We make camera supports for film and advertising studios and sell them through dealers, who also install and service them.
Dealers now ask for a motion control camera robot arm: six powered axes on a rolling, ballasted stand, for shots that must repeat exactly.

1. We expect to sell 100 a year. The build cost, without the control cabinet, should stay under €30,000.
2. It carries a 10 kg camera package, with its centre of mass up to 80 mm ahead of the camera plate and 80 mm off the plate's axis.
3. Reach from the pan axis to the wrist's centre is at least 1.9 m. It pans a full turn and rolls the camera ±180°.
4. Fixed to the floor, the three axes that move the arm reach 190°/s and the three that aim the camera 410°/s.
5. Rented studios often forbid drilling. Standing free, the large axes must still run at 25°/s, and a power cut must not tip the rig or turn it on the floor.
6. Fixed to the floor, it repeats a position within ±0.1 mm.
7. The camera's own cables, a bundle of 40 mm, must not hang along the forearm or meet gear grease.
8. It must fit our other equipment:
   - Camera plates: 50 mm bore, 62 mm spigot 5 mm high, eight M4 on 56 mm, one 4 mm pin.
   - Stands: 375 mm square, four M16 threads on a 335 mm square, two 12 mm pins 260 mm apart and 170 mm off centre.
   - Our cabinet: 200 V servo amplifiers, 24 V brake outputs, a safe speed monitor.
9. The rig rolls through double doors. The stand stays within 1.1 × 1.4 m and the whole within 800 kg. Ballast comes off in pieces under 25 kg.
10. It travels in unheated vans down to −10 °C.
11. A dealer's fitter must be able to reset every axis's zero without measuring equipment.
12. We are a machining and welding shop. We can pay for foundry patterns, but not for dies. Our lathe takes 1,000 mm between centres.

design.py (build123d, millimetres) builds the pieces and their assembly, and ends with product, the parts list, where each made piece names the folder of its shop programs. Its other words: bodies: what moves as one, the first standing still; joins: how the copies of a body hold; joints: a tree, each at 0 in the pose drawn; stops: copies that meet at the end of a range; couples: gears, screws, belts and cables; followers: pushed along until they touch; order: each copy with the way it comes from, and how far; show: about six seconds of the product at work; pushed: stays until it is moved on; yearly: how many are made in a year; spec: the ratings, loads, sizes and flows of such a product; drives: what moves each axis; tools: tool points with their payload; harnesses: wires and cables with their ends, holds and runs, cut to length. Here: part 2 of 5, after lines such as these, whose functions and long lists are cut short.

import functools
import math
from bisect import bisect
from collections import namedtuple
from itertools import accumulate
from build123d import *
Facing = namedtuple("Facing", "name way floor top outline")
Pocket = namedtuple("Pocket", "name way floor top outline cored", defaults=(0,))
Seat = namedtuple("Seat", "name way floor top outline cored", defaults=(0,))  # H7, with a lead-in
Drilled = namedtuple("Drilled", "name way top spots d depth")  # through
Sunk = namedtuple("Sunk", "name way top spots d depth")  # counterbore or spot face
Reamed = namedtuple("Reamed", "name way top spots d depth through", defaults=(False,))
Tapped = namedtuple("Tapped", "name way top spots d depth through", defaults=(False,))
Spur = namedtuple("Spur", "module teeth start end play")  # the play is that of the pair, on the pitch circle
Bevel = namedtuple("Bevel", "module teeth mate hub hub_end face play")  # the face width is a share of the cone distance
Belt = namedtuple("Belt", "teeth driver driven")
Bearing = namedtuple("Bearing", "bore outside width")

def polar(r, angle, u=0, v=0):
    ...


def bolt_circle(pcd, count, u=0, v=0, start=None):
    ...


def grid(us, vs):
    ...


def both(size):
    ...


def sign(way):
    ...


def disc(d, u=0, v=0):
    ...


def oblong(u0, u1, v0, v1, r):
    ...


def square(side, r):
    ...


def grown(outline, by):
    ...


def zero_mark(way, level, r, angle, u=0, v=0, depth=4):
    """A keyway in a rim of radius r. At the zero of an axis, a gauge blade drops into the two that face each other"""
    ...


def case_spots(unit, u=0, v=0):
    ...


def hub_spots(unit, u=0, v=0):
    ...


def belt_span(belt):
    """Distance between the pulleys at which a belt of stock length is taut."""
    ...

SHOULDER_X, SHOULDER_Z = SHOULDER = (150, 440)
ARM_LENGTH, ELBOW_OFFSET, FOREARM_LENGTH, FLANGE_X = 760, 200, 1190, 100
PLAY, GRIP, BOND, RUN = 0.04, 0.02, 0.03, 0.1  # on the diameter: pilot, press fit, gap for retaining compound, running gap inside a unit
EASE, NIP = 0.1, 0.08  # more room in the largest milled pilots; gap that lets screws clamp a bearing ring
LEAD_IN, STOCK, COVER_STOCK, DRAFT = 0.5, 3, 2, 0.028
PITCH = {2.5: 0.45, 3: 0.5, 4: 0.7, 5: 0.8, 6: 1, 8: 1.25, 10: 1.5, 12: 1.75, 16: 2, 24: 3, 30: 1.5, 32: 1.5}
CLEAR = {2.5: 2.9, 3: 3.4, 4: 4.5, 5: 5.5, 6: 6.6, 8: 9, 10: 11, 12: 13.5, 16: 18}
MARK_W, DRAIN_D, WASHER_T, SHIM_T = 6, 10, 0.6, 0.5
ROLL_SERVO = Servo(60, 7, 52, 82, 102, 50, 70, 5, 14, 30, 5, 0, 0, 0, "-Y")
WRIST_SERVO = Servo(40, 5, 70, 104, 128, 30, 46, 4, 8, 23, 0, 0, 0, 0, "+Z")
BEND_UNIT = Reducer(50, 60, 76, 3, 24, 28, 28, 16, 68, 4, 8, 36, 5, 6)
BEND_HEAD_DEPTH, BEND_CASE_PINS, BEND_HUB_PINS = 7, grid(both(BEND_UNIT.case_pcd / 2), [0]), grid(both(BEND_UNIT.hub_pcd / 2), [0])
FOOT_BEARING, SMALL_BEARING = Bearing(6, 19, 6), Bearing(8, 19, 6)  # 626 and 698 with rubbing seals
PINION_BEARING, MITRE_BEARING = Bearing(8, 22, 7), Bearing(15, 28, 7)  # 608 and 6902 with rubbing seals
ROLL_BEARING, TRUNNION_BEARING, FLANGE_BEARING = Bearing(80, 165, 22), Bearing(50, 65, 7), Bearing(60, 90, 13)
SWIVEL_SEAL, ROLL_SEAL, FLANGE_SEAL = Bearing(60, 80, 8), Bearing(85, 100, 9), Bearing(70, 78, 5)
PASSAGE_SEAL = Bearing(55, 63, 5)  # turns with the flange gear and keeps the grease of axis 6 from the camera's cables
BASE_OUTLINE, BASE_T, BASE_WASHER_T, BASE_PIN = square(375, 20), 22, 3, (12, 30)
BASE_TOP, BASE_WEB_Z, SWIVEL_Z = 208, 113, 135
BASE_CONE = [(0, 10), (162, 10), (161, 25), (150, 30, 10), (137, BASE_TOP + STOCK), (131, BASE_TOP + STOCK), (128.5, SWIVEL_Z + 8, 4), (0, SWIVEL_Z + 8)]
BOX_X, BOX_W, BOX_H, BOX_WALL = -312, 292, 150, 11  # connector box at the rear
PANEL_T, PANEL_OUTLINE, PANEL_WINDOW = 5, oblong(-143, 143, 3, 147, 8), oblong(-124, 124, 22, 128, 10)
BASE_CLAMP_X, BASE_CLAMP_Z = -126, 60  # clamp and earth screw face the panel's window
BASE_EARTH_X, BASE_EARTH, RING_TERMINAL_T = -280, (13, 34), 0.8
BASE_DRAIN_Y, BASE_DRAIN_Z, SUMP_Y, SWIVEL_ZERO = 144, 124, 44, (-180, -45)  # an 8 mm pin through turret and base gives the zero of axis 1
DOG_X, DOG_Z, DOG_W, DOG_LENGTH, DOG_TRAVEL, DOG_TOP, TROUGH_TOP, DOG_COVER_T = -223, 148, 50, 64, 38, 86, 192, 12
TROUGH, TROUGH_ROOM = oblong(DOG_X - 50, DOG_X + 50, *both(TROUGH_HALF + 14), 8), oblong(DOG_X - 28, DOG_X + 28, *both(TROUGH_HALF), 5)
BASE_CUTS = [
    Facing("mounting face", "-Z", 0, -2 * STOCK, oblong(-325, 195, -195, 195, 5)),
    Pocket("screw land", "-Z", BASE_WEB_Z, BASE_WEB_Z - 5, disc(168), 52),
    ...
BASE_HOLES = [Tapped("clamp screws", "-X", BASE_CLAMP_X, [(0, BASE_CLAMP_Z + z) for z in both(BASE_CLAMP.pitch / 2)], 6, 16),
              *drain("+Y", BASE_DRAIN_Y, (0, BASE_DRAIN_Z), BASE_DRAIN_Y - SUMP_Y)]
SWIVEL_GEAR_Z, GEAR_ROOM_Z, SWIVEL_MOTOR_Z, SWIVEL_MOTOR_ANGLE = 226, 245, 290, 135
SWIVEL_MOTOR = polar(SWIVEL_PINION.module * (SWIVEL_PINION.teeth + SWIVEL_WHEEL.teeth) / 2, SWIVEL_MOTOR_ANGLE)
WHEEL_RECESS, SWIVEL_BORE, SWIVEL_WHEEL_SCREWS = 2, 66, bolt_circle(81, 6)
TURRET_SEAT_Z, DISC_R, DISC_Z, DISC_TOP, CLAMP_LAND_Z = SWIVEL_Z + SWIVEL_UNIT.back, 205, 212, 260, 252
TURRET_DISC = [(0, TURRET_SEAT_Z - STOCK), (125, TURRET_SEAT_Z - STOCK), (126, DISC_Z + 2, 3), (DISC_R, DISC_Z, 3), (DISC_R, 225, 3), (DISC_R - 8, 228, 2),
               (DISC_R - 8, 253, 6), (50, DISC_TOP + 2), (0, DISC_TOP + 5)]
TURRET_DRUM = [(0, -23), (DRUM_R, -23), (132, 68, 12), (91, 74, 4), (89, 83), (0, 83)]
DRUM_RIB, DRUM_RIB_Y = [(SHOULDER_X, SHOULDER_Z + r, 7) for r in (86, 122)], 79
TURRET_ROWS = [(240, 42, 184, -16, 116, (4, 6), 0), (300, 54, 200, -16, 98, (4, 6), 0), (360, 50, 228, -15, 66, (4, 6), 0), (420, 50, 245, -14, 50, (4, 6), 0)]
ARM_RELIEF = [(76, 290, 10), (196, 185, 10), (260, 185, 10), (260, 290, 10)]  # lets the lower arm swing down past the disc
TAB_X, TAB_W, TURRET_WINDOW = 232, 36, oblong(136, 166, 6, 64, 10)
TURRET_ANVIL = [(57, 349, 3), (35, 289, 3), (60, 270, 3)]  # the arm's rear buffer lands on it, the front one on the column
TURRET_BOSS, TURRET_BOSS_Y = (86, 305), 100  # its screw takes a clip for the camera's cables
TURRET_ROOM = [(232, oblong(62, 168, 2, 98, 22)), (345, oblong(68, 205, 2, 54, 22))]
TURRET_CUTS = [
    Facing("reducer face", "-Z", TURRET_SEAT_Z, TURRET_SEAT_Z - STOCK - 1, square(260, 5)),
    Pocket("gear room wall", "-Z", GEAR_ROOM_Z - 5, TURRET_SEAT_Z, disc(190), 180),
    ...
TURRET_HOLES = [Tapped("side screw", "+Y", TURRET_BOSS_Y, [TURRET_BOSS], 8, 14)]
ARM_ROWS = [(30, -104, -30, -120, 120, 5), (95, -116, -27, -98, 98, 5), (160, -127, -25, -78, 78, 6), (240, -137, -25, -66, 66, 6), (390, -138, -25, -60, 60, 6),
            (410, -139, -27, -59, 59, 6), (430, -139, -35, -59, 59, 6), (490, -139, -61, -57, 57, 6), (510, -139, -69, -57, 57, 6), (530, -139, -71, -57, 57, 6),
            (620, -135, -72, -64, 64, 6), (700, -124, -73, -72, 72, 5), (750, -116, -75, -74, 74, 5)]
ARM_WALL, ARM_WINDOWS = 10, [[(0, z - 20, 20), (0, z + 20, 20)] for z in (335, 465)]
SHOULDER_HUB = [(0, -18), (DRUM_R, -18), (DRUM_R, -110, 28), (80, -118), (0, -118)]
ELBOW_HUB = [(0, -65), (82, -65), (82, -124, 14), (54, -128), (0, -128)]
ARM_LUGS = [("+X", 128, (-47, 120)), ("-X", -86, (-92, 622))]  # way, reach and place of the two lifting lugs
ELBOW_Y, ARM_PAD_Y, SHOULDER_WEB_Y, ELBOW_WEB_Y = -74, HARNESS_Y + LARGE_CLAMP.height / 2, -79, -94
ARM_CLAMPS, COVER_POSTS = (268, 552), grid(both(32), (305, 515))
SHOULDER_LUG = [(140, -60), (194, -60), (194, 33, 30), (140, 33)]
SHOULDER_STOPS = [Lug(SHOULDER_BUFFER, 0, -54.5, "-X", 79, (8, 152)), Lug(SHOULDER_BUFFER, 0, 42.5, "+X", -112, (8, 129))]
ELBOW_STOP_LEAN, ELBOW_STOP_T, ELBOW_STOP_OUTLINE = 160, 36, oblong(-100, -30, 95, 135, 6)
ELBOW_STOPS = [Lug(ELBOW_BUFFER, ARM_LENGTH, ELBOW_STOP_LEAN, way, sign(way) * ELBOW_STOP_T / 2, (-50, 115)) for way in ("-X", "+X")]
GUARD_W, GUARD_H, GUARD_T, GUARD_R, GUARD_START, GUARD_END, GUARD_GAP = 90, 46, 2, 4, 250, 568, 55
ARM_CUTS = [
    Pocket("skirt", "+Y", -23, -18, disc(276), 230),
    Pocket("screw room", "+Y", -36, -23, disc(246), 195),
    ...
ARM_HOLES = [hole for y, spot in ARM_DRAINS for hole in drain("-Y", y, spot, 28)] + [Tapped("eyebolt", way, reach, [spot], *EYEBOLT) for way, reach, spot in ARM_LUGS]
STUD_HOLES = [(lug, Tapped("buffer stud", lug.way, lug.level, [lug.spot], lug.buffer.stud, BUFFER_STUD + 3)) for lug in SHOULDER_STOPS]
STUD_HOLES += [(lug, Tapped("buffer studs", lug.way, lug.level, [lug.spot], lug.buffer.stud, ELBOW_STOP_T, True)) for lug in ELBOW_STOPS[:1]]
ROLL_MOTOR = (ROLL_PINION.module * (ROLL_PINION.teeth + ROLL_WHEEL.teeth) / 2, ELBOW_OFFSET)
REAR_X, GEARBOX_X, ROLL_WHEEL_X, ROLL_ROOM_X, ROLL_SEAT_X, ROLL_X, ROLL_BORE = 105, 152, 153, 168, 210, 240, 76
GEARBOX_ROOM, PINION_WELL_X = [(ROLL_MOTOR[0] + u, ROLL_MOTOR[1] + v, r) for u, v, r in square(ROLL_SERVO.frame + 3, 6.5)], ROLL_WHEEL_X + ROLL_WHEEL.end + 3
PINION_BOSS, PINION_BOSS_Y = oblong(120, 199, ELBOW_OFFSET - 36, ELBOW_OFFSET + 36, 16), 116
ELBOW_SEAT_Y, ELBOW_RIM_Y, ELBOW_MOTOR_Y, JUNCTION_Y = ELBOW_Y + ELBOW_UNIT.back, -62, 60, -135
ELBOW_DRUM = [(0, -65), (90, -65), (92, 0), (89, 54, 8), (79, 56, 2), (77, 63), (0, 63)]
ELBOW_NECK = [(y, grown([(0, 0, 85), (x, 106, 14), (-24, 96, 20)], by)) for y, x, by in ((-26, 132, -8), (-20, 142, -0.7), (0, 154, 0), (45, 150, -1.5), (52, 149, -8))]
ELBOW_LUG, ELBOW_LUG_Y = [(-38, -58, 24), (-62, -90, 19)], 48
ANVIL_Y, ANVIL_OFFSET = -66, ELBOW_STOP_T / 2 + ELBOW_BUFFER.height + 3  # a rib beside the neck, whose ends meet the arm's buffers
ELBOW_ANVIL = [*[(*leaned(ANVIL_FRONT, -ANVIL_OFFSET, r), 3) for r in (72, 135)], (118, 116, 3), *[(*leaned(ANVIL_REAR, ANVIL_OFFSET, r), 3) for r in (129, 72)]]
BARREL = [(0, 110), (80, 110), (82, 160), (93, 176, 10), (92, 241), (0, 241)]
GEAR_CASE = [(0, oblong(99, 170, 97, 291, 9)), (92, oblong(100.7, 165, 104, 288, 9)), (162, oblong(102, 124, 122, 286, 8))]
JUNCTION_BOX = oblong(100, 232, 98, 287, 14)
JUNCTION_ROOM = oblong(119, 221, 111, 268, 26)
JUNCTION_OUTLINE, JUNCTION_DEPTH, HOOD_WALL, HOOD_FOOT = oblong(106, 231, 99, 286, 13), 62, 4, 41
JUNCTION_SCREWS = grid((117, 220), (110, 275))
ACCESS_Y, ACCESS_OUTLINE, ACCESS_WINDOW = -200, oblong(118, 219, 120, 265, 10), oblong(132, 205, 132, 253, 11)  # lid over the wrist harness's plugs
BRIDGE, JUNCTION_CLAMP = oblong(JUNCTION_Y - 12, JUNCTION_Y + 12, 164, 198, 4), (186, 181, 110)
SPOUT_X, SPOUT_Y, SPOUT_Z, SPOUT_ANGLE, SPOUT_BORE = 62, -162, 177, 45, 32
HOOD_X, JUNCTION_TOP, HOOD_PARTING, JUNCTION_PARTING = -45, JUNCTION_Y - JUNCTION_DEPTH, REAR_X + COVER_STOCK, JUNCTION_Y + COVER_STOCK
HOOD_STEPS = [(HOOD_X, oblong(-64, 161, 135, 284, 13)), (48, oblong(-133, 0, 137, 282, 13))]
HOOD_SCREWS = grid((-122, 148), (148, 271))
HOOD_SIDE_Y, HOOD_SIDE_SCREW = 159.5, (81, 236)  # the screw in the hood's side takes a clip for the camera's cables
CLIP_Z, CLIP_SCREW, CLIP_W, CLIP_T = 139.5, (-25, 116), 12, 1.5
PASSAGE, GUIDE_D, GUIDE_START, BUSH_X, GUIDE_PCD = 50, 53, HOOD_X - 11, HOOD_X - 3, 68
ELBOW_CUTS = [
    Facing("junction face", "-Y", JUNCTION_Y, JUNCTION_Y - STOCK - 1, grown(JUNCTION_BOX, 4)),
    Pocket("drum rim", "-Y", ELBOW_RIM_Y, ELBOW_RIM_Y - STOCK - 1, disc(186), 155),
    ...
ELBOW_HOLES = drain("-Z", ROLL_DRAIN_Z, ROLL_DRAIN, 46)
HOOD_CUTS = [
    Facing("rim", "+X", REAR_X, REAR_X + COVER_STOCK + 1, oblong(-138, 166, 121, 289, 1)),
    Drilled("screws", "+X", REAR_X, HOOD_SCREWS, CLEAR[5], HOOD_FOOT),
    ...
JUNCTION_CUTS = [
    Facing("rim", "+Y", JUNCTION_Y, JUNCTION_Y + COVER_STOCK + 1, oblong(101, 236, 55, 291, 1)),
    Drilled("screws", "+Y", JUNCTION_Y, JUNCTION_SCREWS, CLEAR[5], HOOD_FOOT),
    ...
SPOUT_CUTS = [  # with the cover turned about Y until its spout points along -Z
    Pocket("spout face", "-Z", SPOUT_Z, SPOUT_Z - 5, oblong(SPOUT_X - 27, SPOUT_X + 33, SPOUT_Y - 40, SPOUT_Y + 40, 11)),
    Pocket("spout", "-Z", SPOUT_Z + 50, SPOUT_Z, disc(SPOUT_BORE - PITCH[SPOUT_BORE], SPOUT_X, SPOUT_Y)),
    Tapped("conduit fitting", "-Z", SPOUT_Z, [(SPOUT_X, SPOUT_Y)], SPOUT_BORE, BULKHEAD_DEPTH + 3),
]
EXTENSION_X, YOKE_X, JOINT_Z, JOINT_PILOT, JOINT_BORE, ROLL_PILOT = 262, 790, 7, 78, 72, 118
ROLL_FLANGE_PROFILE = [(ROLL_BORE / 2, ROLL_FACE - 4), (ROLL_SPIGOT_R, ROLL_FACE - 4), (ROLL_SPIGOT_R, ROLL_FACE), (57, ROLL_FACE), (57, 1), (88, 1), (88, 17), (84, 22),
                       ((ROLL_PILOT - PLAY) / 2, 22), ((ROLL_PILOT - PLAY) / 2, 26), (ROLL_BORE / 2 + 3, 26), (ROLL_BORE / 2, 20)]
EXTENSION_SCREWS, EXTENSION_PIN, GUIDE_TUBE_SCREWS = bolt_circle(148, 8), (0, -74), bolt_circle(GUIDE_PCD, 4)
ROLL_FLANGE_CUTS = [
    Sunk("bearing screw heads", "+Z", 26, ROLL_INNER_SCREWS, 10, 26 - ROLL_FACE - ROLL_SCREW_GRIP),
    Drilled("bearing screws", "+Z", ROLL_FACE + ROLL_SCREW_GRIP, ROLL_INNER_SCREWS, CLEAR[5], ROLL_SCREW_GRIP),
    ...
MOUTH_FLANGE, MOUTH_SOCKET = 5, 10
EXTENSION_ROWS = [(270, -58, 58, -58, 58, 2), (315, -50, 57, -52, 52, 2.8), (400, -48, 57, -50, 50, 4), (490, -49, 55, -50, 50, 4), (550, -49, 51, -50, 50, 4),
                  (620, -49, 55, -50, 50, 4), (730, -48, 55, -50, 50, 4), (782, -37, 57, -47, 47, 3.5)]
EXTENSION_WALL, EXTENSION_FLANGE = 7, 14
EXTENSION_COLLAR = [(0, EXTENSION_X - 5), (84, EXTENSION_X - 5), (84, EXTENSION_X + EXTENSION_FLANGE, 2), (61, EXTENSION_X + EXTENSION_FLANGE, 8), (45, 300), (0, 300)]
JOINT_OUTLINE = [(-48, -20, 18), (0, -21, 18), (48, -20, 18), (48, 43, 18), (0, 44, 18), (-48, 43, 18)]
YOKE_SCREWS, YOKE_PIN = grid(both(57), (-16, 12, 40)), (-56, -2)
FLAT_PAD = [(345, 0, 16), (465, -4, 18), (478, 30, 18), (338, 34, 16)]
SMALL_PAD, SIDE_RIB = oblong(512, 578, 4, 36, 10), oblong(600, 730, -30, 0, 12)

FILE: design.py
HATCH_OUTLINE, HATCH_WINDOW, HATCH_Y, HATCH_T = oblong(598, 762, -24, 48, 22), oblong(618, 742, -10, 34, 16), 52, 2
HATCH_SCREWS = grid((622, 680, 738), (-17, 41))
EXTENSION_CUTS = [
    Facing("pads", "+Y", HATCH_Y, HATCH_Y + 5, oblong(312, 768, -35, 60, 1)),
    Tapped("hatch screws", "+Y", HATCH_Y, HATCH_SCREWS, 4, 9),
    Facing("rear face", "-X", EXTENSION_X, EXTENSION_X - STOCK - 1, square(172, 5)),
    Seat("rear pilot", "-X", EXTENSION_X + 5, EXTENSION_X, disc(ROLL_PILOT + EASE), 85),
    Drilled("flange screws", "-X", EXTENSION_X, EXTENSION_SCREWS, CLEAR[8], 18),
    Reamed("flange pin", "-X", EXTENSION_X, [EXTENSION_PIN], 6, 18, True),
    Facing("front face", "+X", YOKE_X, YOKE_X + STOCK + 1, grown(JOINT_OUTLINE, 5)),
    Seat("front pilot", "+X", YOKE_X - 5, YOKE_X, disc(JOINT_PILOT, 0, JOINT_Z), 66),
    Drilled("yoke screws", "+X", YOKE_X, YOKE_SCREWS, CLEAR[6], 18),
    Reamed("yoke pin", "+X", YOKE_X, [YOKE_PIN], 6, 18, True),
]

# Yoke and wrist drives
BELT_PITCH, BELT_W, BELT_Y, PULLEY_SET_Z = 3, 9, 75.5, 2.5  # HTD 3M
BEND_BELT, TWIST_BELT = Belt(144, 24, 30), Belt(158, 20, 60)
MITRE, SHORT_MITRE = Bevel(1, 18, 18, 12, 25, 0.33, 0.04), Bevel(1, 18, 18, 12, 12, 0.33, 0.04)  # a motor's gear butts on the end of the shaft's flat
BEVEL_PINION, BEVEL_WHEEL = Bevel(1, 16, 32, 12, 25, 0.28, 0.04), Bevel(1, 32, 16, 12, 12, 0.28, 0.04)
SHAFT_D, SHAFT_FLAT, SHAFT_START, SHAFT_END_Y = 8, 3.2, 10, 81.5
DRIVE_Y, DRIVE_Z, DRIVE_MOTOR_X = 48, 17, -30
BEND_DRIVE_X, TWIST_DRIVE_X = (FOREARM_LENGTH - math.sqrt(belt_span(belt) ** 2 - DRIVE_Z**2) for belt in (BEND_BELT, TWIST_BELT))
GAP_Y, FLOOR_Y, CHEEK_Y, CROTCH_X = 57, 64, 82, 1052
GUIDE_LENGTH = CROTCH_X + MOUTH_SOCKET - GUIDE_START
GUIDE_LEAD, GUIDE_LEAD_ANGLE = 2.5, 15  # lead-in for the bush's O-ring, to ISO 3601-2
GUIDE_TIP_R = GUIDE_D / 2 - GUIDE_LEAD * math.tan(math.radians(GUIDE_LEAD_ANGLE))
GUIDE_PROFILE = [(PASSAGE / 2, 0), (GUIDE_TIP_R, 0), (GUIDE_D / 2, GUIDE_LEAD), (GUIDE_D / 2, GUIDE_LENGTH), (PASSAGE / 2, GUIDE_LENGTH)]
YOKE_OUTLINE = [(803, -22, 16), (FOREARM_LENGTH, 0, 50), (1060, DRIVE_Z, 50), (860, DRIVE_Z, 50), (803, 45, 16)]
CHEEK_OUTLINE = [(803, -8, 16), *YOKE_OUTLINE[1:]]
COVER_OUTLINE, COVER_T, COVER_EDGE = [(838, -8, 17), (FOREARM_LENGTH, 0, 49), (1060, DRIVE_Z, 49), (866, 44, 22)], 5, 1
BELT_ROOM = grown(COVER_OUTLINE, -10)
COVER_SCREWS = [(835, -19.5), (930, -26), (1030, -33), (1130, -40), *[polar(44, a, FOREARM_LENGTH, 0) for a in both(45)], (1130, 53), (1040, 61), (950, 61), (862, 60)]
BLOCK_SCREWS, BLOCK_SLOT = grid((-20, 6), both(29)), 1.5
MOTOR_WINDOW = [(841, DRIVE_Z - 18, 5), *oblong(850, 1041, DRIVE_Z - 23, DRIVE_Z + 23, 5)[1:]]
BEND_ZERO = 44  # under the right cover, a 4 mm pin through cheek and wrist gives the zero of axis 5
YOKE_CUTS = [
    *[cut for way, s, x, bore in (("+Y", 1, TWIST_DRIVE_X, TRUNNION_BEARING.outside + BOND), ("-Y", -1, BEND_DRIVE_X, BEND_UNIT.body)) for cut in (
        Facing("cheek", way, s * CHEEK_Y, s * (CHEEK_Y + STOCK + 1), oblong(800, 1245, -55, 72, 1)),
        Pocket("belt room", way, s * FLOOR_Y, s * CHEEK_Y, BELT_ROOM),
        Pocket("motor window", way, s * 44, s * FLOOR_Y, MOTOR_WINDOW),
        Seat("wrist bore", way, s * (GAP_Y - STOCK - 1), s * FLOOR_Y, disc(bore, FOREARM_LENGTH, 0)),
        Tapped("cover screws", way, s * CHEEK_Y, COVER_SCREWS, 3, 9),
        Tapped("block screws", way, s * FLOOR_Y, [(x + u, DRIVE_Z + v) for u, v in BLOCK_SCREWS], 4, 10, True))],
    Tapped("reducer screws", "-Y", -FLOOR_Y, case_spots(BEND_UNIT, FOREARM_LENGTH, 0), BEND_UNIT.case_screw, 10, True),
    Reamed("reducer pins", "-Y", -FLOOR_Y, [(FOREARM_LENGTH + u, v) for u, v in BEND_CASE_PINS], 4, 10, True),
    Reamed("zero pin", "-Y", -CHEEK_Y, [(FOREARM_LENGTH + BEND_ZERO, 0)], 4, CHEEK_Y - GAP_Y + STOCK, True),
    Pocket("fork", "+Z", 5, 70, oblong(CROTCH_X, 1265, *both(GAP_Y), 14)),
    Pocket("fork", "-Z", 6, -54, oblong(CROTCH_X, 1265, *both(GAP_Y), 14)),
    Facing("joint face", "-X", YOKE_X, YOKE_X - 6, oblong(-82, 82, -45, 68, 1)),
    Seat("joint pilot", "-X", YOKE_X + 5, YOKE_X, disc(JOINT_PILOT, 0, JOINT_Z), 66),
    Tapped("joint screws", "-X", YOKE_X, YOKE_SCREWS, 6, 14),
    Reamed("joint pin", "-X", YOKE_X, [YOKE_PIN], 6, 10),
]
YOKE_HOLES = [Tapped("guide tube screws", "+X", CROTCH_X, GUIDE_TUBE_SCREWS, 4, 8, True)]
JOINT_RING_PROFILE = [(JOINT_BORE / 2, -4.9), ((JOINT_PILOT - PLAY) / 2, -4.9), ((JOINT_PILOT - PLAY) / 2, 4.9), (JOINT_BORE / 2, 4.9)]
# A drive block has its origin at the apex of its bevel pair, the motor toward -X and the pulley toward +Z.
# Its grease is shut in by the lid, the two sealed bearings and the motor's shaft seal. Shims, the motor's laid in flange sealant, set both gears.
BLOCK_SEAT, BLOCK_TOP, BLOCK_LIP, BLOCK_FOOT, BLOCK_REAR, BLOCK_FRONT = FLOOR_Y - DRIVE_Y, 20, 19, -20, DRIVE_MOTOR_X + SHIM_T, 19
BLOCK_PLATE, BLOCK_BODY = oblong(BLOCK_REAR, BLOCK_FRONT, -34, 34, 4), oblong(BLOCK_REAR, BLOCK_FRONT, -21, 21, 1)
BLOCK_ROOM, BLOCK_PORT, WHEEL_SHIM_T = oblong(*both(18), *both(12.5), 5.5), (-17.5, 0), BLOCK_LIP - SMALL_BEARING.width - BEVEL_WHEEL.hub_end
BLOCK_LID_OUTLINE, BLOCK_LID_SCREWS = square(40, 4), grid(both(16), both(16))
BLOCK_CUTS = [
    Drilled("shaft way", "+Z", BLOCK_TOP, [(0, 0)], 16, 4),
    Tapped("grease port", "+Z", BLOCK_TOP, [BLOCK_PORT], 5, 9),
    Seat("bearing seats", "-Z", BLOCK_LIP, BLOCK_FOOT, disc(SMALL_BEARING.outside + BOND)),
    *[Pocket("tension slot", "+Z", BLOCK_SEAT - 1, BLOCK_TOP, [(u - BLOCK_SLOT, v, 2.25), (u + BLOCK_SLOT, v, 2.25)]) for u, v in BLOCK_SCREWS],
    Pocket("gear room", "+X", -23, BLOCK_FRONT, BLOCK_ROOM),
    Tapped("lid screws", "+X", BLOCK_FRONT, BLOCK_LID_SCREWS, 3, 6.5),
    Seat("motor pilot", "-X", -22, BLOCK_REAR, disc(WRIST_SERVO.pilot)),
    Tapped("motor screws", "-X", BLOCK_REAR, bolt_circle(WRIST_SERVO.pcd, 4), 4, 9),
]

# Wrist
# Pinion and flange gear are case-hardened. Shims and an eccentric set the meshes at their tightest places, to about 5 minutes of play at the flange.
FLANGE_PINION, FLANGE_GEAR = Spur(0.8, 17, 60.5, 70.5, 0.04), Spur(0.8, 88, 0, 10, 0.04)
WRIST_MITRE = Bevel(1.5, 16, 16, MITRE_BEARING.bore, 21.5, 0.33, 0.02)
PINION_Y = FLANGE_PINION.module * (FLANGE_PINION.teeth + FLANGE_GEAR.teeth) / 2
WRIST_HALF, EAR_R, NOSE_X, RACE_X, RETAINER_T, BEND_Y, TRUNNION_Y = 56, 36, 58, 71, 9, -40, 54
RETAINER_X = RACE_X + FLANGE_BEARING.width
NOSE_END = RETAINER_X - NIP
PASSAGE_SLEEVE, PASSAGE_SLEEVE_X = Bearing(PASSAGE, PASSAGE_SEAL.bore, 20), 43  # the passage seal's hard, ground land stands in the wrist body
WRIST_FRONT = square(2 * WRIST_HALF, 28)
WRIST_SIDE = [(0, 0, EAR_R), (NOSE_X - 6, -47, 10), (NOSE_X + 4, -47, 10), (NOSE_X + 4, 47, 10), (NOSE_X - 6, 47, 10)]
NOSE_SCREWS, NOSE_PIN_Z, SLOT_X = bolt_circle(116, 4), 47, 38
ECCENTRIC_D, ECCENTRIC_TIP, ECCENTRIC_THROW = 6, 5, 0.3  # swings the nose about its pin into mesh before the screws clamp it
ECCENTRIC_END, ECCENTRIC_LOCK = NOSE_X + ECCENTRIC_TIP, (52, 0)  # it is turned from the cable slot and held by a set screw
NOSE_PORTS, NOSE_PORT_Z = [("+Z", (64.5, 20)), ("-Z", (64.5, -20))], 52  # grease inlet and outlet for the flange's gear and bearing
ECCENTRIC_PROFILE = [(0, SLOT_X), ((ECCENTRIC_D - BOND) / 2, SLOT_X), ((ECCENTRIC_D - BOND) / 2, ECCENTRIC_END), (0, ECCENTRIC_END)]
ECCENTRIC_OUTLINE = disc(4 - BOND, 0, -ECCENTRIC_THROW)
ECCENTRIC_SLOT = Pocket("driver slot", "-Z", SLOT_X + 1.5, SLOT_X, [(u, 0, 0.6) for u in both(ECCENTRIC_D / 2 + 1)])
NOSE_OUTLINE = [corner for u, v in NOSE_SCREWS for corner in ((0, 0, 53), (u, v, 9))]
TRUNNION_LENGTH, TRUNNION_NOSE = 19, 27  # its nose carries a bearing inside the twist pulley
TRUNNION_END_Y, MITRE_SEAT, PULLEY_SEAT = TRUNNION_Y + TRUNNION_LENGTH, PINION_Y + WRIST_MITRE.hub_end - TRUNNION_Y, TRUNNION_LENGTH - PINION_BEARING.width
TRUNNION_SCREWS = [polar(19.5, 180 + 43 * (k - 2.5)) for k in range(6)]
TRUNNION_PROFILE = [((MITRE_BEARING.outside + BOND) / 2, 0), ((TRUNNION_BEARING.bore - PLAY) / 2, 0), ((TRUNNION_BEARING.bore - PLAY) / 2, 2.2), ((TRUNNION_BEARING.bore + GRIP) / 2, 3),
                    ((TRUNNION_BEARING.bore + GRIP) / 2, 10), (27, 10), (27, 14), (TRUNNION_NOSE / 2, 14), (TRUNNION_NOSE / 2, TRUNNION_LENGTH),
                    ((PINION_BEARING.outside + BOND) / 2, TRUNNION_LENGTH), ((PINION_BEARING.outside + BOND) / 2, PULLEY_SEAT), (10, PULLEY_SEAT),
                    (10, MITRE_SEAT + 0.5), (12.5, MITRE_SEAT + 0.5), (12.5, MITRE_SEAT), ((MITRE_BEARING.outside + BOND) / 2, MITRE_SEAT)]
TRUNNION_CUTS = [Sunk("screw heads", "+Z", 14, TRUNNION_SCREWS, 7.5, 4), Drilled("screws", "+Z", 10, TRUNNION_SCREWS, CLEAR[4], 10)]
HEAD_D, HEAD_Y, HEAD_KEY, HEAD_KEY_FLOOR = 16, TRUNNION_END_Y + 0.5, 5, 5  # the twist pulley is keyed to the head of the wrist shaft, DIN 6885
REAR_BEARING_X = WRIST_MITRE.hub_end + SHIM_T
SPACER_X = REAR_BEARING_X + PINION_BEARING.width
SPACER_PROFILE = [(9.25, 0), (10.9, 0), (10.9, NOSE_X - PINION_BEARING.width - SPACER_X), (9.25, NOSE_X - PINION_BEARING.width - SPACER_X)]
WRIST_CUTS = [
    Pocket("passage", "+X", 36, NOSE_X, disc(PASSAGE + 2)),
    Seat("sleeve seat", "+X", PASSAGE_SLEEVE_X, NOSE_X, disc(PASSAGE_SLEEVE.outside + BOND), PASSAGE),
    Seat("pinion bearings", "+X", REAR_BEARING_X, NOSE_X, disc(PINION_BEARING.outside + BOND, PINION_Y, 0)),
    Sunk("mitre hub", "+X", REAR_BEARING_X, [(PINION_Y, 0)], 19, 9),
    Tapped("nose screws", "+X", NOSE_X, NOSE_SCREWS, 5, 12),
    Reamed("nose pin", "+X", NOSE_X, [(0, NOSE_PIN_Z)], 4, 6),
    Reamed("eccentric", "+X", NOSE_X, [(0, -NOSE_PIN_Z)], ECCENTRIC_D, NOSE_X - SLOT_X, True),
    Seat("trunnion pilot", "+Y", TRUNNION_Y, WRIST_HALF, disc(TRUNNION_BEARING.bore)),
    Pocket("mitre room", "+Y", 28.4, TRUNNION_Y, [(0, 0, 14.5), (11, -10, 4.5), (11, 10, 4.5)]),
    Tapped("trunnion screws", "+Y", TRUNNION_Y, TRUNNION_SCREWS, 4, 11.5),
    Pocket("reducer room", "-Y", BEND_Y - 2, -WRIST_HALF, disc(BEND_UNIT.body + 2)),
    Seat("reducer pilot", "-Y", BEND_Y, BEND_Y - 2, disc(BEND_UNIT.hub)),
    Tapped("reducer screws", "-Y", BEND_Y, hub_spots(BEND_UNIT), BEND_UNIT.hub_screw, 10.5),
    Reamed("reducer pins", "-Y", BEND_Y, BEND_HUB_PINS, 4, 6),
    Reamed("zero pin", "-Y", -WRIST_HALF, [(BEND_ZERO, 0)], 4, 8),
    Pocket("cable slot", "-X", SLOT_X, -EAR_R - 1, oblong(*both(PASSAGE / 2 + 0.5), -70, 70, 11)),
    Drilled("grease way", "-X", -EAR_R, [(PINION_Y, 0)], 5, 23),
    Tapped("grease port", "-X", -EAR_R, [(PINION_Y, 0)], 6, 10),
]
WRIST_HOLES = [Tapped("eccentric lock", "-Z", -WRIST_HALF, [ECCENTRIC_LOCK], 4, 7, True)]
NOSE_HOLES = [hole for way, spot in NOSE_PORTS for hole in (Drilled("grease way", way, sign(way) * NOSE_PORT_Z, [spot], 5, 22), Tapped("grease port", way, sign(way) * NOSE_PORT_Z, [spot], 6, 11))]
NOSE_CUTS = [
    Pocket("gear room", "+X", NOSE_X - 1, NOSE_END, disc(78)),
    Seat("bearing seat", "+X", RACE_X, NOSE_END, disc(FLANGE_BEARING.outside), 76),
    Drilled("screws", "+X", NOSE_END, NOSE_SCREWS, CLEAR[5], NOSE_END - NOSE_X),
    Pocket("pinion room", "-X", FLANGE_PINION.end + 0.7, NOSE_X, disc(17, PINION_Y, 0)),
    Reamed("pin", "-X", NOSE_X, [(0, NOSE_PIN_Z)], 4, 7),
    Pocket("eccentric slot", "-X", ECCENTRIC_END + 1, NOSE_X, [(0, z - NOSE_PIN_Z, 2) for z in both(2 * ECCENTRIC_THROW)]),
]
RETAINER_CUTS = [
    Pocket("flange room", "+X", RETAINER_X + 6, RETAINER_X + RETAINER_T, disc(88)),
    Seat("seal seat", "+X", RETAINER_X - 1, RETAINER_X + 6, disc(FLANGE_SEAL.outside)),
    Sunk("screw heads", "+X", RETAINER_X + RETAINER_T, NOSE_SCREWS, 10, 5),
    Drilled("screws", "+X", RETAINER_X + 4, NOSE_SCREWS, CLEAR[5], 4),
    zero_mark("+X", RETAINER_X + RETAINER_T, 44, 90, depth=2),
]
# The tool face is the series' standard: 50 bore, 62 spigot 5 high, eight M4 x 8 on 56, one 4 pin hole
FLANGE_BACK = RACE_X - WHEEL_RECESS + NIP - FLANGE_X
FLANGE_PROFILE = [(PASSAGE / 2, FLANGE_BACK), ((FLANGE_BEARING.bore - GRIP) / 2, FLANGE_BACK), ((FLANGE_BEARING.bore - GRIP) / 2, RETAINER_X - FLANGE_X),
                  (FLANGE_SEAL.bore / 2, RETAINER_X - FLANGE_X), (FLANGE_SEAL.bore / 2, -9), (43, -9), (43, -5), (31, -5), (31, 0), (PASSAGE / 2, 0)]
FLANGE_GEAR_SCREWS = bolt_circle(55, 8)
FLANGE_CUTS = [
    Tapped("tool screws", "+Z", 0, bolt_circle(56, 8), 4, 8),
    Reamed("tool pin", "+Z", 0, [polar(28, 90)], 4, 6),
    zero_mark("+Z", -5, 43, 90, depth=3),
    Tapped("gear screws", "-Z", FLANGE_BACK, FLANGE_GEAR_SCREWS, 2.5, 6.5),
]


# ---------------------------------------------------------------- Features, each used inside a BuildPart

SKETCH_PLANE = {"X": Plane.YZ, "Y": Plane.XZ, "Z": Plane.XY}
ON_FLOOR = (Align.CENTER, Align.CENTER, Align.MIN)
CUT = Mode.SUBTRACT


def point(way, level, u=0, v=0):
    return Vector({"X": (level, u, v), "Y": (u, level, v), "Z": (u, v, level)}[way[-1]])


def facing(way, level, u=0, v=0):
    """A place on a face, with Z out of the face and X along the face's first axis."""
    return Plane(point(way, level, u, v), x_dir=point(way, 0, 1, 0), z_dir=point(way, sign(way))).location


def tangents(outline):
    """For each side of an outline: where it leaves one corner, where it meets the next, and the angle of its normal."""
    sides = []
    for (u0, v0, r0), (u1, v1, r1) in zip(outline, outline[1:] + outline[:1]):
        normal = math.degrees(math.atan2(v1 - v0, u1 - u0) - math.acos((r0 - r1) / math.hypot(u1 - u0, v1 - v0)))
        sides.append((polar(r0, normal, u0, v0), polar(r1, normal, u1, v1), normal))
    return sides


def outline_sketch(axis, level, outline):
    plane = SKETCH_PLANE[axis[-1]]
    with BuildSketch(Plane(point(axis, level), plane.x_dir, plane.z_dir)) as sketch:
        if len(outline) == 1:
            with Locations(outline[0][:2]):
                Circle(outline[0][2])
        else:
            sides = tangents(outline)
            with BuildLine():
                for (u, v, r), before, after in zip(outline, sides[-1:] + sides, sides):
                    if r:
                        ThreePointArc(before[1], polar(r, before[2] + (after[2] - before[2]) % 360 / 2, u, v), after[0])
                    Line(after[0], after[1])
            make_face()
    return sketch.sketch


def prism(axis, start, end, outline, mode=Mode.ADD):
    extrude(outline_sketch(axis, min(start, end), outline), abs(end - start), dir=point(axis, 1), mode=mode)


def tapered(axis, levels, mode=Mode.ADD):
    """A drafted body through outlines at several levels."""
    loft([outline_sketch(axis, level, outline) for level, outline in levels], ruled=True, mode=mode)


def revolved(profile, axis="Z", centre=(0, 0), mode=Mode.ADD):
    """A round body from a profile of radius and level; a third number rounds that corner."""
    radial, along = point(axis, 0, 0.6, -0.8), point(axis, 1)
    with BuildSketch(Plane(point(axis, 0, *centre), radial, radial.cross(along))) as section:
        with BuildLine():
            Polyline([corner[:2] for corner in profile], close=True)
        make_face()
        for r, level, *rounding in profile:
            if rounding:
                fillet(section.vertices().sort_by_distance((r, level, 0))[0], rounding[0])
    revolve(section.sketch, Axis(point(axis, 0, *centre), along), mode=mode)


def chamfered(profile, size=LEAD_IN):
    """A counter-clockwise profile with each square outside corner broken."""
    out = []
    for before, corner, after in zip(profile[-1:] + profile, profile, profile[1:] + profile[:1]):
        a, b = Vector(corner) - Vector(before), Vector(after) - Vector(corner)
        if corner[0] and a.normalized().cross(b.normalized()).Z > 0.99 and min(a.length, b.length) > 2.2 * size:
            out += [tuple(Vector(corner) - a.normalized() * size)[:2], tuple(Vector(corner) + b.normalized() * size)[:2]]
        else:
            out.append(corner)
    return out


def hexagon(across, start, end, mode=Mode.ADD):
    prism("Z", start, end, [(*polar(across / math.sqrt(3), 60 * k), 0) for k in range(6)], mode)


def tap_drill_depth(hole):
    return hole.depth + 2 * PITCH[hole.d]


def machine(cuts):
    """Cuts the listed faces, pockets, seats and holes."""
    for cut in cuts:
        if isinstance(cut, Seat):
            (u, v, r), mouth = cut.outline[0], cut.top - sign(cut.way) * LEAD_IN
            revolved([(0, cut.floor), (r, cut.floor), (r, mouth), (r + LEAD_IN, cut.top), (0, cut.top)], cut.way[-1], (u, v), CUT)
        elif isinstance(cut, (Facing, Pocket)):
            prism(cut.way, cut.floor, cut.top, cut.outline, CUT)
        else:
            with Locations([facing(cut.way, cut.top, *spot) * Rot(180, 0, 0) for spot in cut.spots]):
                Cylinder(cut.d / 2, cut.depth, align=ON_FLOOR, mode=CUT)
                if isinstance(cut, Tapped) and not cut.through:
                    Cylinder((cut.d - PITCH[cut.d]) / 2, tap_drill_depth(cut), align=ON_FLOOR, mode=CUT)


def lug_frame(lug):
    return Pos(0, 0, lug.z) * Rot(0, lug.lean, 0)


def buffer_seat(lug):
    return lug_frame(lug) * facing(lug.way, lug.level, *lug.spot)


def section(x, y0, y1, z0, z1, above, below, mid, slope):
    """The outline of a sculpted link at x. Fullness 2 is an ellipse and 6 nearly square; both halves lean in from the parting at mid."""
    y, half, edges = (y0 + y1) / 2, (y1 - y0) / 2, []
    for high, power in ((z1 - mid, above), (z0 - mid, below)):
        lean = slope * abs(high)
        turns = [k * math.pi / 400 for k in range(401)]
        rise = [abs(math.sin(t)) ** (2 / power) if 0 < k < 400 else 0 for k, t in enumerate(turns)]
        fine = [Vector(x, y + (half - lean * r) * math.copysign(abs(math.cos(t)) ** (2 / power), math.cos(t)), mid + high * r) for t, r in zip(turns, rise)]
        run = [0, *accumulate((b - a).length for a, b in zip(fine, fine[1:]))]
        spots = [(bisect(run, run[-1] * k / 12) - 1, run[-1] * k / 12) for k in range(1, 12)]
        points = [fine[0], *(fine[i] + (fine[i + 1] - fine[i]) * ((s - run[i]) / (run[i + 1] - run[i])) for i, s in spots), fine[-1]]
        ways = [Vector(0, -lean, way * high).normalized() * (run[-1] / 12) for way in (1, -1)]
        edges.append(Edge.make_spline(points, ways, parameters=list(range(13)), scale=False))
    return Wire(edges)


def even(rows, count):
    """Rows at even steps, on curves through the given ones that never overshoot them."""
    steps = [b[0] - a[0] for a, b in zip(rows, rows[1:])]
    rates = [[(v - u) / h for u, v in zip(a, b)] for a, b, h in zip(rows, rows[1:], steps)]
    slopes = [rates[0], *([2 * p * q / (p + q) if p * q > 0 else 0 for p, q in zip(a, b)] for a, b in zip(rates, rates[1:])), rates[-1]]
    for i in range(count):
        s, k = i * sum(steps) / (count - 1), 0
        while k < len(steps) - 1 and s > steps[k]:
            s, k = s - steps[k], k + 1
        t, h = s / steps[k], steps[k]
        yield [(1 + 2 * t) * (1 - t) ** 2 * a + t * (1 - t) ** 2 * h * p + t * t * (3 - 2 * t) * b + t * t * (t - 1) * h * q
               for a, b, p, q in zip(rows[k], rows[k + 1], slopes[k], slopes[k + 1])]

def sculpted(rows, plane, wall=0, draft=1.5, step=30):
    """A smooth body along the plane's X through rows (x, y0, y1, z0, z1, fullness); with a wall, the room inside it."""
    rows = [(x, y0 + wall, y1 - wall, z0 + wall, z1 - wall, *(n if isinstance(n, tuple) else (n, n)), 0) for x, y0, y1, z0, z1, n, *_ in rows]
    count = max(8, round((rows[-1][0] - rows[0][0]) / step))
    add(Solid.make_loft([section(*row, math.tan(math.radians(draft))).moved(plane.location) for row in even(rows, count)]))


def tip_radius(gear):
    return gear.module * (gear.teeth / 2 + 1)


def flank(gear, teeth, r):
    """Half the angle that an involute tooth of 20 degrees takes up at radius r."""
    involute = lambda a: math.tan(a) - a
    pressure = math.radians(20)
    base = gear.module * teeth / 2 * math.cos(pressure)
    return math.degrees((math.pi / 2 - gear.play / (2 * gear.module)) / teeth + involute(pressure) - involute(math.acos(min(base / r, 1))))


def cut_teeth(gear):
    """Cuts the gaps of a spur gear about Z; a tooth stands on +X."""
    pitch, tip, step = gear.module * gear.teeth / 2, tip_radius(gear) + 0.1, 360 / gear.teeth
    root = pitch - 1.25 * gear.module
    start = max(root, pitch * math.cos(math.radians(20)))
    radii = (start, (2 * start + tip) / 3, tip)
    with BuildSketch() as gap:
        with BuildLine():
            near = [polar(r, flank(gear, gear.teeth, r)) for r in (root, *radii)]
            far = [polar(r, step - flank(gear, gear.teeth, r)) for r in (root, *radii)]
            ThreePointArc(near[1:])
            ThreePointArc(far[1:])
            Polyline(near[-1], polar(tip + gear.module, step / 2), far[-1])
            Polyline([near[1], near[0], far[0], far[1]] if start > root + 0.05 else [near[1], far[1]])
        make_face()
    with BuildSketch(Plane.XY.offset(gear.start)) as gaps:
        with PolarLocations(0, gear.teeth):
            add(gap.sketch)
    extrude(gaps.sketch, gear.end - gear.start, dir=(0, 0, 1), mode=CUT)


def key_height(servo):
    return min(servo.key, 7)


def keyway_top(servo):
    """From the axis to the roof of a hub's keyway, DIN 6885."""
    return servo.shaft / 2 + {5: 2.3, 6: 2.8, 8: 3.3}[servo.key]


def cut_keyway(servo, start, end):
    prism("Z", start, end, oblong(0, keyway_top(servo), *both(servo.key / 2), 0), CUT)


def flat_bore(start, end):
    """Cuts a bore with a driving flat on +X."""
    with BuildSketch(Plane.XY.offset(start)) as bore:
        Circle((SHAFT_D + BOND) / 2)
        with Locations((SHAFT_FLAT + BOND / 2 + 1, 0)):
            Rectangle(2, SHAFT_D, mode=CUT)
    extrude(bore.sketch, end - start, mode=CUT)


def plate(outline, thickness, windows=(), cuts=()):
    with BuildPart() as piece:
        prism("Z", 0, thickness, outline)
        for window in windows:
            prism("Z", 0, thickness, window, CUT)
        machine(cuts)
    return piece.part


def turned(profile, cuts=(), edge=LEAD_IN):
    with BuildPart() as piece:
        revolved(chamfered(profile, edge))
        machine(cuts)
    return piece.part


def discs(d, spots):
    return [disc(d, *spot) for spot in spots]


# ---------------------------------------------------------------- Castings: the skin, less the cored room, then machined

ALONG_ARM = Plane((0, 0, 0), x_dir=(0, 0, 1), z_dir=(-1, 0, 0))
ALONG_TURRET = Plane((0, 0, 0), x_dir=(0, 0, 1), z_dir=(0, 1, 0))
ALONG_FOREARM = Plane.XZ


def blend(piece, radius):
    """Rounds the corner where the last body meets the others."""
    fillet(piece.edges(Select.NEW), radius)


def draft_end(way, level, z=0):
    """Gives the stock on an end face its draft to both sides of the parting."""
    s = sign(way)
    roof = [(level + s * rise, across) for rise, across in ((0, 0), (-3, -150), (9, -150), (9, 150), (-3, 150))][::s]
    prism("Z", z - 150, z + 150, [(a, b, 0) for a, b in roof] if "X" in way else [(b, a, 0) for a, b in roof[::-1]], CUT)


def casting(skin, room, cuts):
    with BuildPart() as piece:
        add(skin)
        add(room, mode=CUT)
        machine(cuts)
    return piece.part


@functools.cache
def base_skin():
    box = oblong(BOX_X - 5, -30, *both(BOX_W / 2), 12)
    with BuildPart() as skin:
        tapered("Z", [(-STOCK, BASE_OUTLINE), (BASE_T - 1, grown(BASE_OUTLINE, -0.6)), (BASE_T + 2, grown(BASE_OUTLINE, -3.5))])
        tapered("Z", [(-STOCK, box), (BOX_H - 3, grown(box, -2.8)), (BOX_H, grown(box, -5))])
        blend(skin, 4)
        tapered("Z", [(BOX_H - 4, grown(TROUGH, 1.4)), (TROUGH_TOP + STOCK, TROUGH)])
        revolved([(0, BOX_H - 1), (13.5, BOX_H - 1), (12, TROUGH_TOP + STOCK), (0, TROUGH_TOP + STOCK)], "Z", SWIVEL_ZERO)
        tapered("Z", [(DOG_Z + STOCK, grown(TROUGH_ROOM, -0.1)), (TROUGH_TOP + STOCK, grown(TROUGH_ROOM, 1))], CUT)
        prism("Z", SWIVEL_Z, BOX_H, disc(270), CUT)
        revolved(BASE_CONE)
    return skin.part


@functools.cache
def base_room():
    half = BOX_W / 2 - BOX_WALL - 1
    with BuildPart() as room:
        revolved([(0, -STOCK - 1), (139, -STOCK - 1), (132, BASE_WEB_Z - STOCK, 8), (28, BASE_WEB_Z - STOCK), (27, SWIVEL_Z + 9), (0, SWIVEL_Z + 9)])
        prism("X", BOX_X + 16, -150, oblong(*both(half), BOX_WALL, BOX_H - BOX_WALL, 12))
        prism("X", -160, -45, oblong(*both(half - 2), BOX_WALL + 1, BASE_WEB_Z + 14, 12))
        prism("X", BOX_X - 8, BOX_X + 20, PANEL_WINDOW)
        revolved([(40, BASE_WEB_Z - STOCK), (100, BASE_WEB_Z - STOCK), (125, SWIVEL_Z), (40, SWIVEL_Z)], mode=CUT)  # web under the reducer
        prism("X", BASE_CLAMP_X, BASE_CLAMP_X + 24, oblong(-18, 18, BASE_CLAMP_Z - 27, SWIVEL_Z + 5, 8), CUT)  # clamp boss
        prism("X", BASE_EARTH_X - STOCK, BASE_EARTH_X + 18, [(*BASE_EARTH, 10), (BASE_EARTH[0], BOX_WALL, 12)], CUT)  # earth boss
    return room.part


def make_base():
    return casting(base_skin(), base_room(), BASE_CUTS + BASE_HOLES)


@functools.cache
def turret_skin():
    u, v = SWIVEL_MOTOR
    boss = [(u - 78, 0, 10), (u + 78, 0, 10), (u, v, 84)]
    tab = oblong(180, TAB_X, DISC_Z + 2, DISC_Z + 38, 4)
    with BuildPart() as pedestal:
        tapered("Z", [(222, grown(boss, 3)), (SWIVEL_MOTOR_Z + 10, boss)])
        prism("X", -200, 50, [(-20, SWIVEL_MOTOR_Z + 6, 0), (0, SWIVEL_MOTOR_Z + 7, 0), (180, SWIVEL_MOTOR_Z + STOCK, 0), (180, 320, 0), (-20, 320, 0)], CUT)  # draft on the stock
        revolved([(0, 270), (40, 270), (44, 274), (44, 320), (0, 320)], mode=CUT)  # the harness's way out
    with BuildPart() as skin:
        revolved(TURRET_DISC)
        sculpted(TURRET_ROWS, ALONG_TURRET)
        blend(skin, 8)
        revolved(TURRET_DRUM, "Y", SHOULDER)
        blend(skin, 4)
        tapered("Y", [(50, grown(DRUM_RIB, 2)), (DRUM_RIB_Y - 2, DRUM_RIB), (DRUM_RIB_Y, grown(DRUM_RIB, -2))])
        add(pedestal.part)
        tapered("Y", [(-220, grown(ARM_RELIEF, 5)), (-18, ARM_RELIEF)], CUT)
        tapered("Y", [(-TAB_W / 2, grown(tab, -0.5)), (0, tab), (TAB_W / 2, grown(tab, -0.5))])
        tapered("Y", [(-15, grown(TURRET_ANVIL, -0.4)), (0, TURRET_ANVIL), (35, grown(TURRET_ANVIL, -0.8))])
        revolved([(0, 75), (13, 75), (11, TURRET_BOSS_Y, 2), (0, TURRET_BOSS_Y)], "Y", TURRET_BOSS)
    return skin.part


@functools.cache
def turret_room():
    with BuildPart() as room:
        tapered("Z", TURRET_ROOM)
        prism("Y", -30, 120, disc(256, *SHOULDER), CUT)  # the walls of drum and gear room pass through the hollow column
        prism("Z", 200, DISC_TOP, disc(262), CUT)
        prism("Z", DISC_Z - 5, DISC_TOP - 10, TURRET_WINDOW)
        prism("Z", SWIVEL_GEAR_Z, SWIVEL_MOTOR_Z + 12, disc(52, *SWIVEL_MOTOR))
        revolved([(0, 175), (92, 175), (91, 242), (35, 242), (34, 258), (43, 261), (43, 275), (0, 275)])  # flared where the harness leaves
        revolved([(0, -25), (119, -25), (118, 2), (97, 2), (96, 49), (52, 49), (51, 85), (0, 85)], "Y", SHOULDER)
    return room.part


def make_turret():
    return casting(turret_skin(), turret_room(), TURRET_CUTS + TURRET_HOLES)


@functools.cache
def arm_skin():
    with BuildPart() as shoulder_lug:
        revolved(SHOULDER_LUG, "Y")
        for stop in SHOULDER_STOPS:
            split(bisect_by=Plane(buffer_seat(stop)), keep=Keep.BOTTOM)
    with BuildPart() as elbow_lug:
        prism("X", *both(ELBOW_STOP_T / 2), ELBOW_STOP_OUTLINE)
    with BuildPart() as skin:
        sculpted(ARM_ROWS, ALONG_ARM, step=20)
        revolved(SHOULDER_HUB, "Y")
        blend(skin, 8)
        revolved(ELBOW_HUB, "Y", (0, ARM_LENGTH))
        blend(skin, 6)
        draft_end("+Y", -18.5)
        draft_end("+Y", -65.5, ARM_LENGTH)
        for way, reach, (y, z) in ARM_LUGS:
            lug = oblong(y - 19, y + 19, z - 22, z + 22, 12)
            tapered("X", [(0, lug), (reach - sign(way) * 1.5, grown(lug, -2.5)), (reach, grown(lug, -4))])
        add([shoulder_lug.part, elbow_lug.part.moved(lug_frame(ELBOW_STOPS[0]))])
    return skin.part


@functools.cache
def arm_room():
    with BuildPart() as room:
        sculpted(ARM_ROWS[2:-2], ALONG_ARM, ARM_WALL)
        prism("Y", ARM_PAD_Y + 14, ARM_PAD_Y, oblong(-70, 70, 200, 590, 0), CUT)  # thicker wall under the harness land
        prism("Z", 97, 165, oblong(-52, 52, -104, -60, 14))  # hollow root
        prism("Y", -63, -20, oblong(-90, 90, 140, 198, 6), CUT)  # boss under the shoulder's stop lug
        for window in ARM_WINDOWS:
            prism("Y", ARM_PAD_Y - 10, ARM_PAD_Y + 20, window)
        revolved([(0, -46), (100, -46), (101, -33), (119, -33), (120, -17), (0, -17)], "Y")
        revolved([(0, -130), (83, -130), (79, SHOULDER_WEB_Y - STOCK), (0, SHOULDER_WEB_Y - STOCK)], "Y")
        revolved([(0, -135), (57, -135), (54, ELBOW_WEB_Y - STOCK), (0, ELBOW_WEB_Y - STOCK)], "Y", (0, ARM_LENGTH))
    return room.part


def make_lower_arm():
    with BuildPart() as arm:
        add(casting(arm_skin(), arm_room(), ARM_CUTS + ARM_HOLES))
        for lug, hole in STUD_HOLES:
            with Locations(lug_frame(lug)):
                machine([hole])
    return arm.part


@functools.cache
def elbow_skin():
    with BuildPart() as skin:
        revolved(ELBOW_DRUM, "Y")
        tapered("Y", ELBOW_NECK)
        tapered("Y", [(y, grown(ELBOW_LUG, by)) for y, by in ((-10, -1), (0, 0), (ELBOW_LUG_Y - 4, -1.5), (ELBOW_LUG_Y, -5))])
        tapered("Y", [(y, grown(ELBOW_ANVIL, by)) for y, by in ((ANVIL_Y, -0.4), (0, 1.1), (10, -2))])
        revolved(BARREL, "X", (0, ELBOW_OFFSET))
        tapered("Y", GEAR_CASE)
        tapered("Y", [(0, grown(PINION_BOSS, 3)), (PINION_BOSS_Y - 3, PINION_BOSS), (PINION_BOSS_Y + 2, grown(PINION_BOSS, -5))])
        tapered("Y", [(JUNCTION_Y - STOCK, JUNCTION_BOX), (0, grown(JUNCTION_BOX, 2.6))])
    return skin.part


@functools.cache
def elbow_room():
    with BuildPart() as room:
        tapered("Y", [(JUNCTION_Y - 5, JUNCTION_ROOM), (-50, grown(JUNCTION_ROOM, -2))])
        prism("X", REAR_X, ROLL_X, BRIDGE, CUT)
        revolved([(0, 105), (76, 105), (78, 160), (93, 176), (93, 241), (0, 241)], "X", (0, ELBOW_OFFSET), CUT)
        revolved([(0, -67), (79, -67), (78, -33), (62, -33), (62, 38, 6), (44, 38), (44, 65), (0, 65)], "Y")
        prism("Y", -8, 36, [(0, 10, 25), (60, 10, 15), (112, 84, 8), (84, 102, 8), (-18, 94, 12)])  # hollow neck
        revolved([(0, 92), (ROLL_BORE / 2 + 3, 92), (44, 173), (62, 173), (62, 213), (79, 213), (79.5, 243), (0, 243)], "X", (0, ELBOW_OFFSET))
        prism("X", REAR_X + 12, ROLL_WHEEL_X - 3, oblong(-48, 44.5, ELBOW_OFFSET - 62, ELBOW_OFFSET + 62, 36))  # keeps the walls even
        prism("X", 92, GEARBOX_X - STOCK, grown(GEARBOX_ROOM, -STOCK))
        prism("X", 92, PINION_WELL_X - STOCK, disc(ROLL_SERVO.pilot - 2 * STOCK, *ROLL_MOTOR))
    return room.part


def make_elbow_housing():
    return casting(elbow_skin(), elbow_room(), ELBOW_CUTS + ELBOW_HOLES)


@functools.cache
def extension_skin():
    with BuildPart() as skin:
        sculpted(EXTENSION_ROWS, ALONG_FOREARM)
        for pad in (FLAT_PAD, SMALL_PAD, HATCH_OUTLINE):
            tapered("Y", [(10, grown(pad, 2.5)), (HATCH_Y + STOCK, pad)])
            blend(skin, 3)
        tapered("Y", [(-55, grown(SIDE_RIB, -2)), (-53, SIDE_RIB), (-10, grown(SIDE_RIB, 2.5))])
        blend(skin, 3)
        revolved(EXTENSION_COLLAR, "X")
        prism("X", YOKE_X - EXTENSION_FLANGE, YOKE_X + 5, JOINT_OUTLINE)
        draft_end("-X", EXTENSION_X - STOCK - 0.5)
        draft_end("+X", YOKE_X + STOCK + 0.5)
    return skin.part


@functools.cache
def extension_room():
    with BuildPart() as room:
        sculpted(EXTENSION_ROWS, ALONG_FOREARM, EXTENSION_WALL)
        prism("X", EXTENSION_X - 5, EXTENSION_X + 12, disc(92))
        prism("X", YOKE_X - 12, YOKE_X + 5, disc(JOINT_BORE, 0, JOINT_Z))
        prism("Y", 20, HATCH_Y + 5, HATCH_WINDOW)
    return room.part


def make_forearm_extension():
    return casting(extension_skin(), extension_room(), EXTENSION_CUTS)


@functools.cache
def yoke_skin():
    side = CHEEK_Y + STOCK
    with BuildPart() as skin:
        tapered("Y", [(-side, CHEEK_OUTLINE), (-50, grown(YOKE_OUTLINE, 0.8)), (0, grown(YOKE_OUTLINE, 1.8)), (50, grown(YOKE_OUTLINE, 0.8)), (side, CHEEK_OUTLINE)])
        for s in both(1):  # shoulders that lead into the extension, and the belt rooms
            prism("Z", -60, 80, [(780, s * 60, 0), (826, s * (side + 1), 0), (780, s * (side + 1), 0)][::s], CUT)
            tapered("Y", [(s * (FLOOR_Y + 2), grown(BELT_ROOM, -3)), (s * (side + 1), grown(BELT_ROOM, -2))], CUT)
        draft_end("-X", YOKE_X - STOCK - 1)
    return skin.part


@functools.cache
def yoke_room():
    with BuildPart() as room:
        tapered("X", [(YOKE_X + 12, oblong(-44, 44, -30, 54, 14)), (850, oblong(-55, 55, -31, 59, 10)), (CROTCH_X - 8, oblong(-55, 55, -37, 59, 10))])
        prism("Y", -70, 70, [(819, -6, 5), (838, 42, 5), (819, 42, 5)])  # hollow shoulders
        prism("X", YOKE_X - 8, YOKE_X + 14, disc(JOINT_BORE, 0, JOINT_Z))
        prism("X", CROTCH_X - 10, CROTCH_X + 10, disc(PASSAGE + 6))
        prism("Z", -56, 72, oblong(CROTCH_X + STOCK, 1250, *both(GAP_Y - STOCK), 12))
    return room.part


def make_yoke():
    return casting(yoke_skin(), yoke_room(), YOKE_CUTS + YOKE_HOLES)


# ---------------------------------------------------------------- Covers


def dome(axis, foot, top, outline, rounding, mode=Mode.ADD):
    """A drafted block whose top edge is rounded."""
    with BuildPart() as block:
        tapered(axis, [(foot, outline), (top, grown(outline, -abs(top - foot) * DRAFT))])
        fillet(block.faces().sort_by(Axis((0, 0, 0), point(axis, top - foot)))[-1].edges(), rounding)
    add(block.part, mode=mode)


def corner_posts(axis, foot, top, spots):
    """Leaves a post for a screw in each corner of a cover's room."""
    middle = [sum(places) / len(spots) for places in zip(*spots)]
    for spot in spots:
        post = oblong(*[end for place, mid in zip(spot, middle) for end in ((place - 7, place + 30) if place > mid else (place - 30, place + 7))], 7)
        tapered(axis, [(foot, post), (top, grown(post, abs(top - foot) * DRAFT))], CUT)


def hood_skin():
    with BuildPart() as skin:
        for x, outline in HOOD_STEPS:
            dome("X", HOOD_PARTING, x, outline, 7)
        revolved([(0, BUSH_X - COVER_STOCK), (40, BUSH_X - COVER_STOCK), (42, HOOD_X + 1), (0, HOOD_X + 1)], "X", (0, ELBOW_OFFSET))
    return skin.part


def hood_room():
    with BuildPart() as room:
        for x, outline in HOOD_STEPS:
            dome("X", HOOD_PARTING, x + HOOD_WALL, grown(outline, -HOOD_WALL), 3)
        corner_posts("X", HOOD_PARTING, HOOD_X, HOOD_SCREWS)
        for rib in (disc(15, HOOD_SIDE_Y, HOOD_SIDE_SCREW[1]), disc(15, CLIP_SCREW[1], CLIP_Z - 2)):
            tapered("X", [(HOOD_PARTING, rib), (HOOD_X, grown(rib, 1))], CUT)
    return room.part


def make_motor_hood():
    return casting(hood_skin(), hood_room(), HOOD_CUTS)


def junction_skin():
    with BuildPart() as spout:
        dome("Y", JUNCTION_PARTING, JUNCTION_TOP + 8, oblong(SPOUT_X - 25, SPOUT_X + 25, SPOUT_Z - 3.5, SPOUT_Z + 58, 5), 3)
    with BuildPart() as skin:
        dome("Y", JUNCTION_PARTING, JUNCTION_TOP, JUNCTION_OUTLINE, 7)
        tapered("Y", [(ACCESS_Y - COVER_STOCK, ACCESS_OUTLINE), (JUNCTION_TOP + 1, grown(ACCESS_OUTLINE, 1.5))])
        add(spout.part, rotation=(0, SPOUT_ANGLE, 0))
    return skin.part


def junction_room():
    with BuildPart() as room:
        dome("Y", JUNCTION_PARTING, JUNCTION_TOP + HOOD_WALL, grown(JUNCTION_OUTLINE, -HOOD_WALL), 3)
        corner_posts("Y", JUNCTION_PARTING, JUNCTION_TOP, JUNCTION_SCREWS)
    return room.part


def make_junction_cover():
    with BuildPart() as tilted:
        add(junction_skin(), rotation=(0, -SPOUT_ANGLE, 0))
        machine(SPOUT_CUTS)
    return casting(tilted.part.rotate(Axis.Y, SPOUT_ANGLE), junction_room(), JUNCTION_CUTS)


def make_harness_guard():
    """A channel along Y; the outside of its web lies on Z = 0."""
    with BuildPart() as guard:
        prism("Y", GUARD_START, GUARD_END, oblong(*both(GUARD_W / 2), 0, 2 * GUARD_H, GUARD_R + GUARD_T))
        prism("Y", GUARD_START, GUARD_END, oblong(*both(GUARD_W / 2 - GUARD_T), GUARD_T, 2 * GUARD_H, GUARD_R), CUT)
        split(bisect_by=Plane.XY.offset(GUARD_H), keep=Keep.BOTTOM)
        machine([Drilled("screws", "-Z", 0, COVER_POSTS, CLEAR[5], GUARD_T)])
    return guard.part


def cover_cuts(way):
    top = sign(way) * COVER_T
    return [Sunk("screw heads", way, top, COVER_SCREWS, 6.2, 2), Drilled("screws", way, top - sign(way) * 2, COVER_SCREWS, CLEAR[3], COVER_T - 2)]


def yoke_cover(way):
    with BuildPart() as cover:
        prism("Y", 0, sign(way) * COVER_T, COVER_OUTLINE)
        chamfer(cover.faces().sort_by(Axis((0, 0, 0), point(way, sign(way))))[-1].edges(), COVER_EDGE)
        machine(cover_cuts(way))
    return cover.part


def make_left_yoke_cover():
    return yoke_cover("+Y")


def make_right_yoke_cover():
    return yoke_cover("-Y")


# ---------------------------------------------------------------- Milled pieces of the wrist


def make_wrist_body():
    with BuildPart() as wrist:
        prism("X", -EAR_R - 1, NOSE_X, WRIST_FRONT)
        prism("Y", *both(WRIST_HALF + 1), WRIST_SIDE, Mode.INTERSECT)
        machine(WRIST_CUTS + WRIST_HOLES)
    return wrist.part


def make_wrist_nose():
    with BuildPart() as nose:
        prism("X", NOSE_X, NOSE_END, NOSE_OUTLINE)
        machine(NOSE_CUTS + NOSE_HOLES)
    return nose.part


def make_bearing_retainer():
    with BuildPart() as retainer:
        prism("X", RETAINER_X, RETAINER_X + RETAINER_T, NOSE_OUTLINE)
        machine(RETAINER_CUTS)
    return retainer.part


def make_drive_block():
    with BuildPart() as block:
        prism("Z", BLOCK_SEAT, BLOCK_TOP, BLOCK_PLATE)
        prism("Z", BLOCK_FOOT, BLOCK_SEAT, BLOCK_BODY)
        machine(BLOCK_CUTS)
    return block.part


def make_mesh_eccentric():
    with BuildPart() as pin:
        prism("Z", SLOT_X, NOSE_X, disc(ECCENTRIC_D - BOND))
        prism("Z", NOSE_X, ECCENTRIC_END, ECCENTRIC_OUTLINE)
        machine([ECCENTRIC_SLOT])
    return pin.part


def make_tool_flange():
    return turned(FLANGE_PROFILE, FLANGE_CUTS, 0.3)


def make_roll_flange():
    return turned(ROLL_FLANGE_PROFILE, ROLL_FLANGE_CUTS)
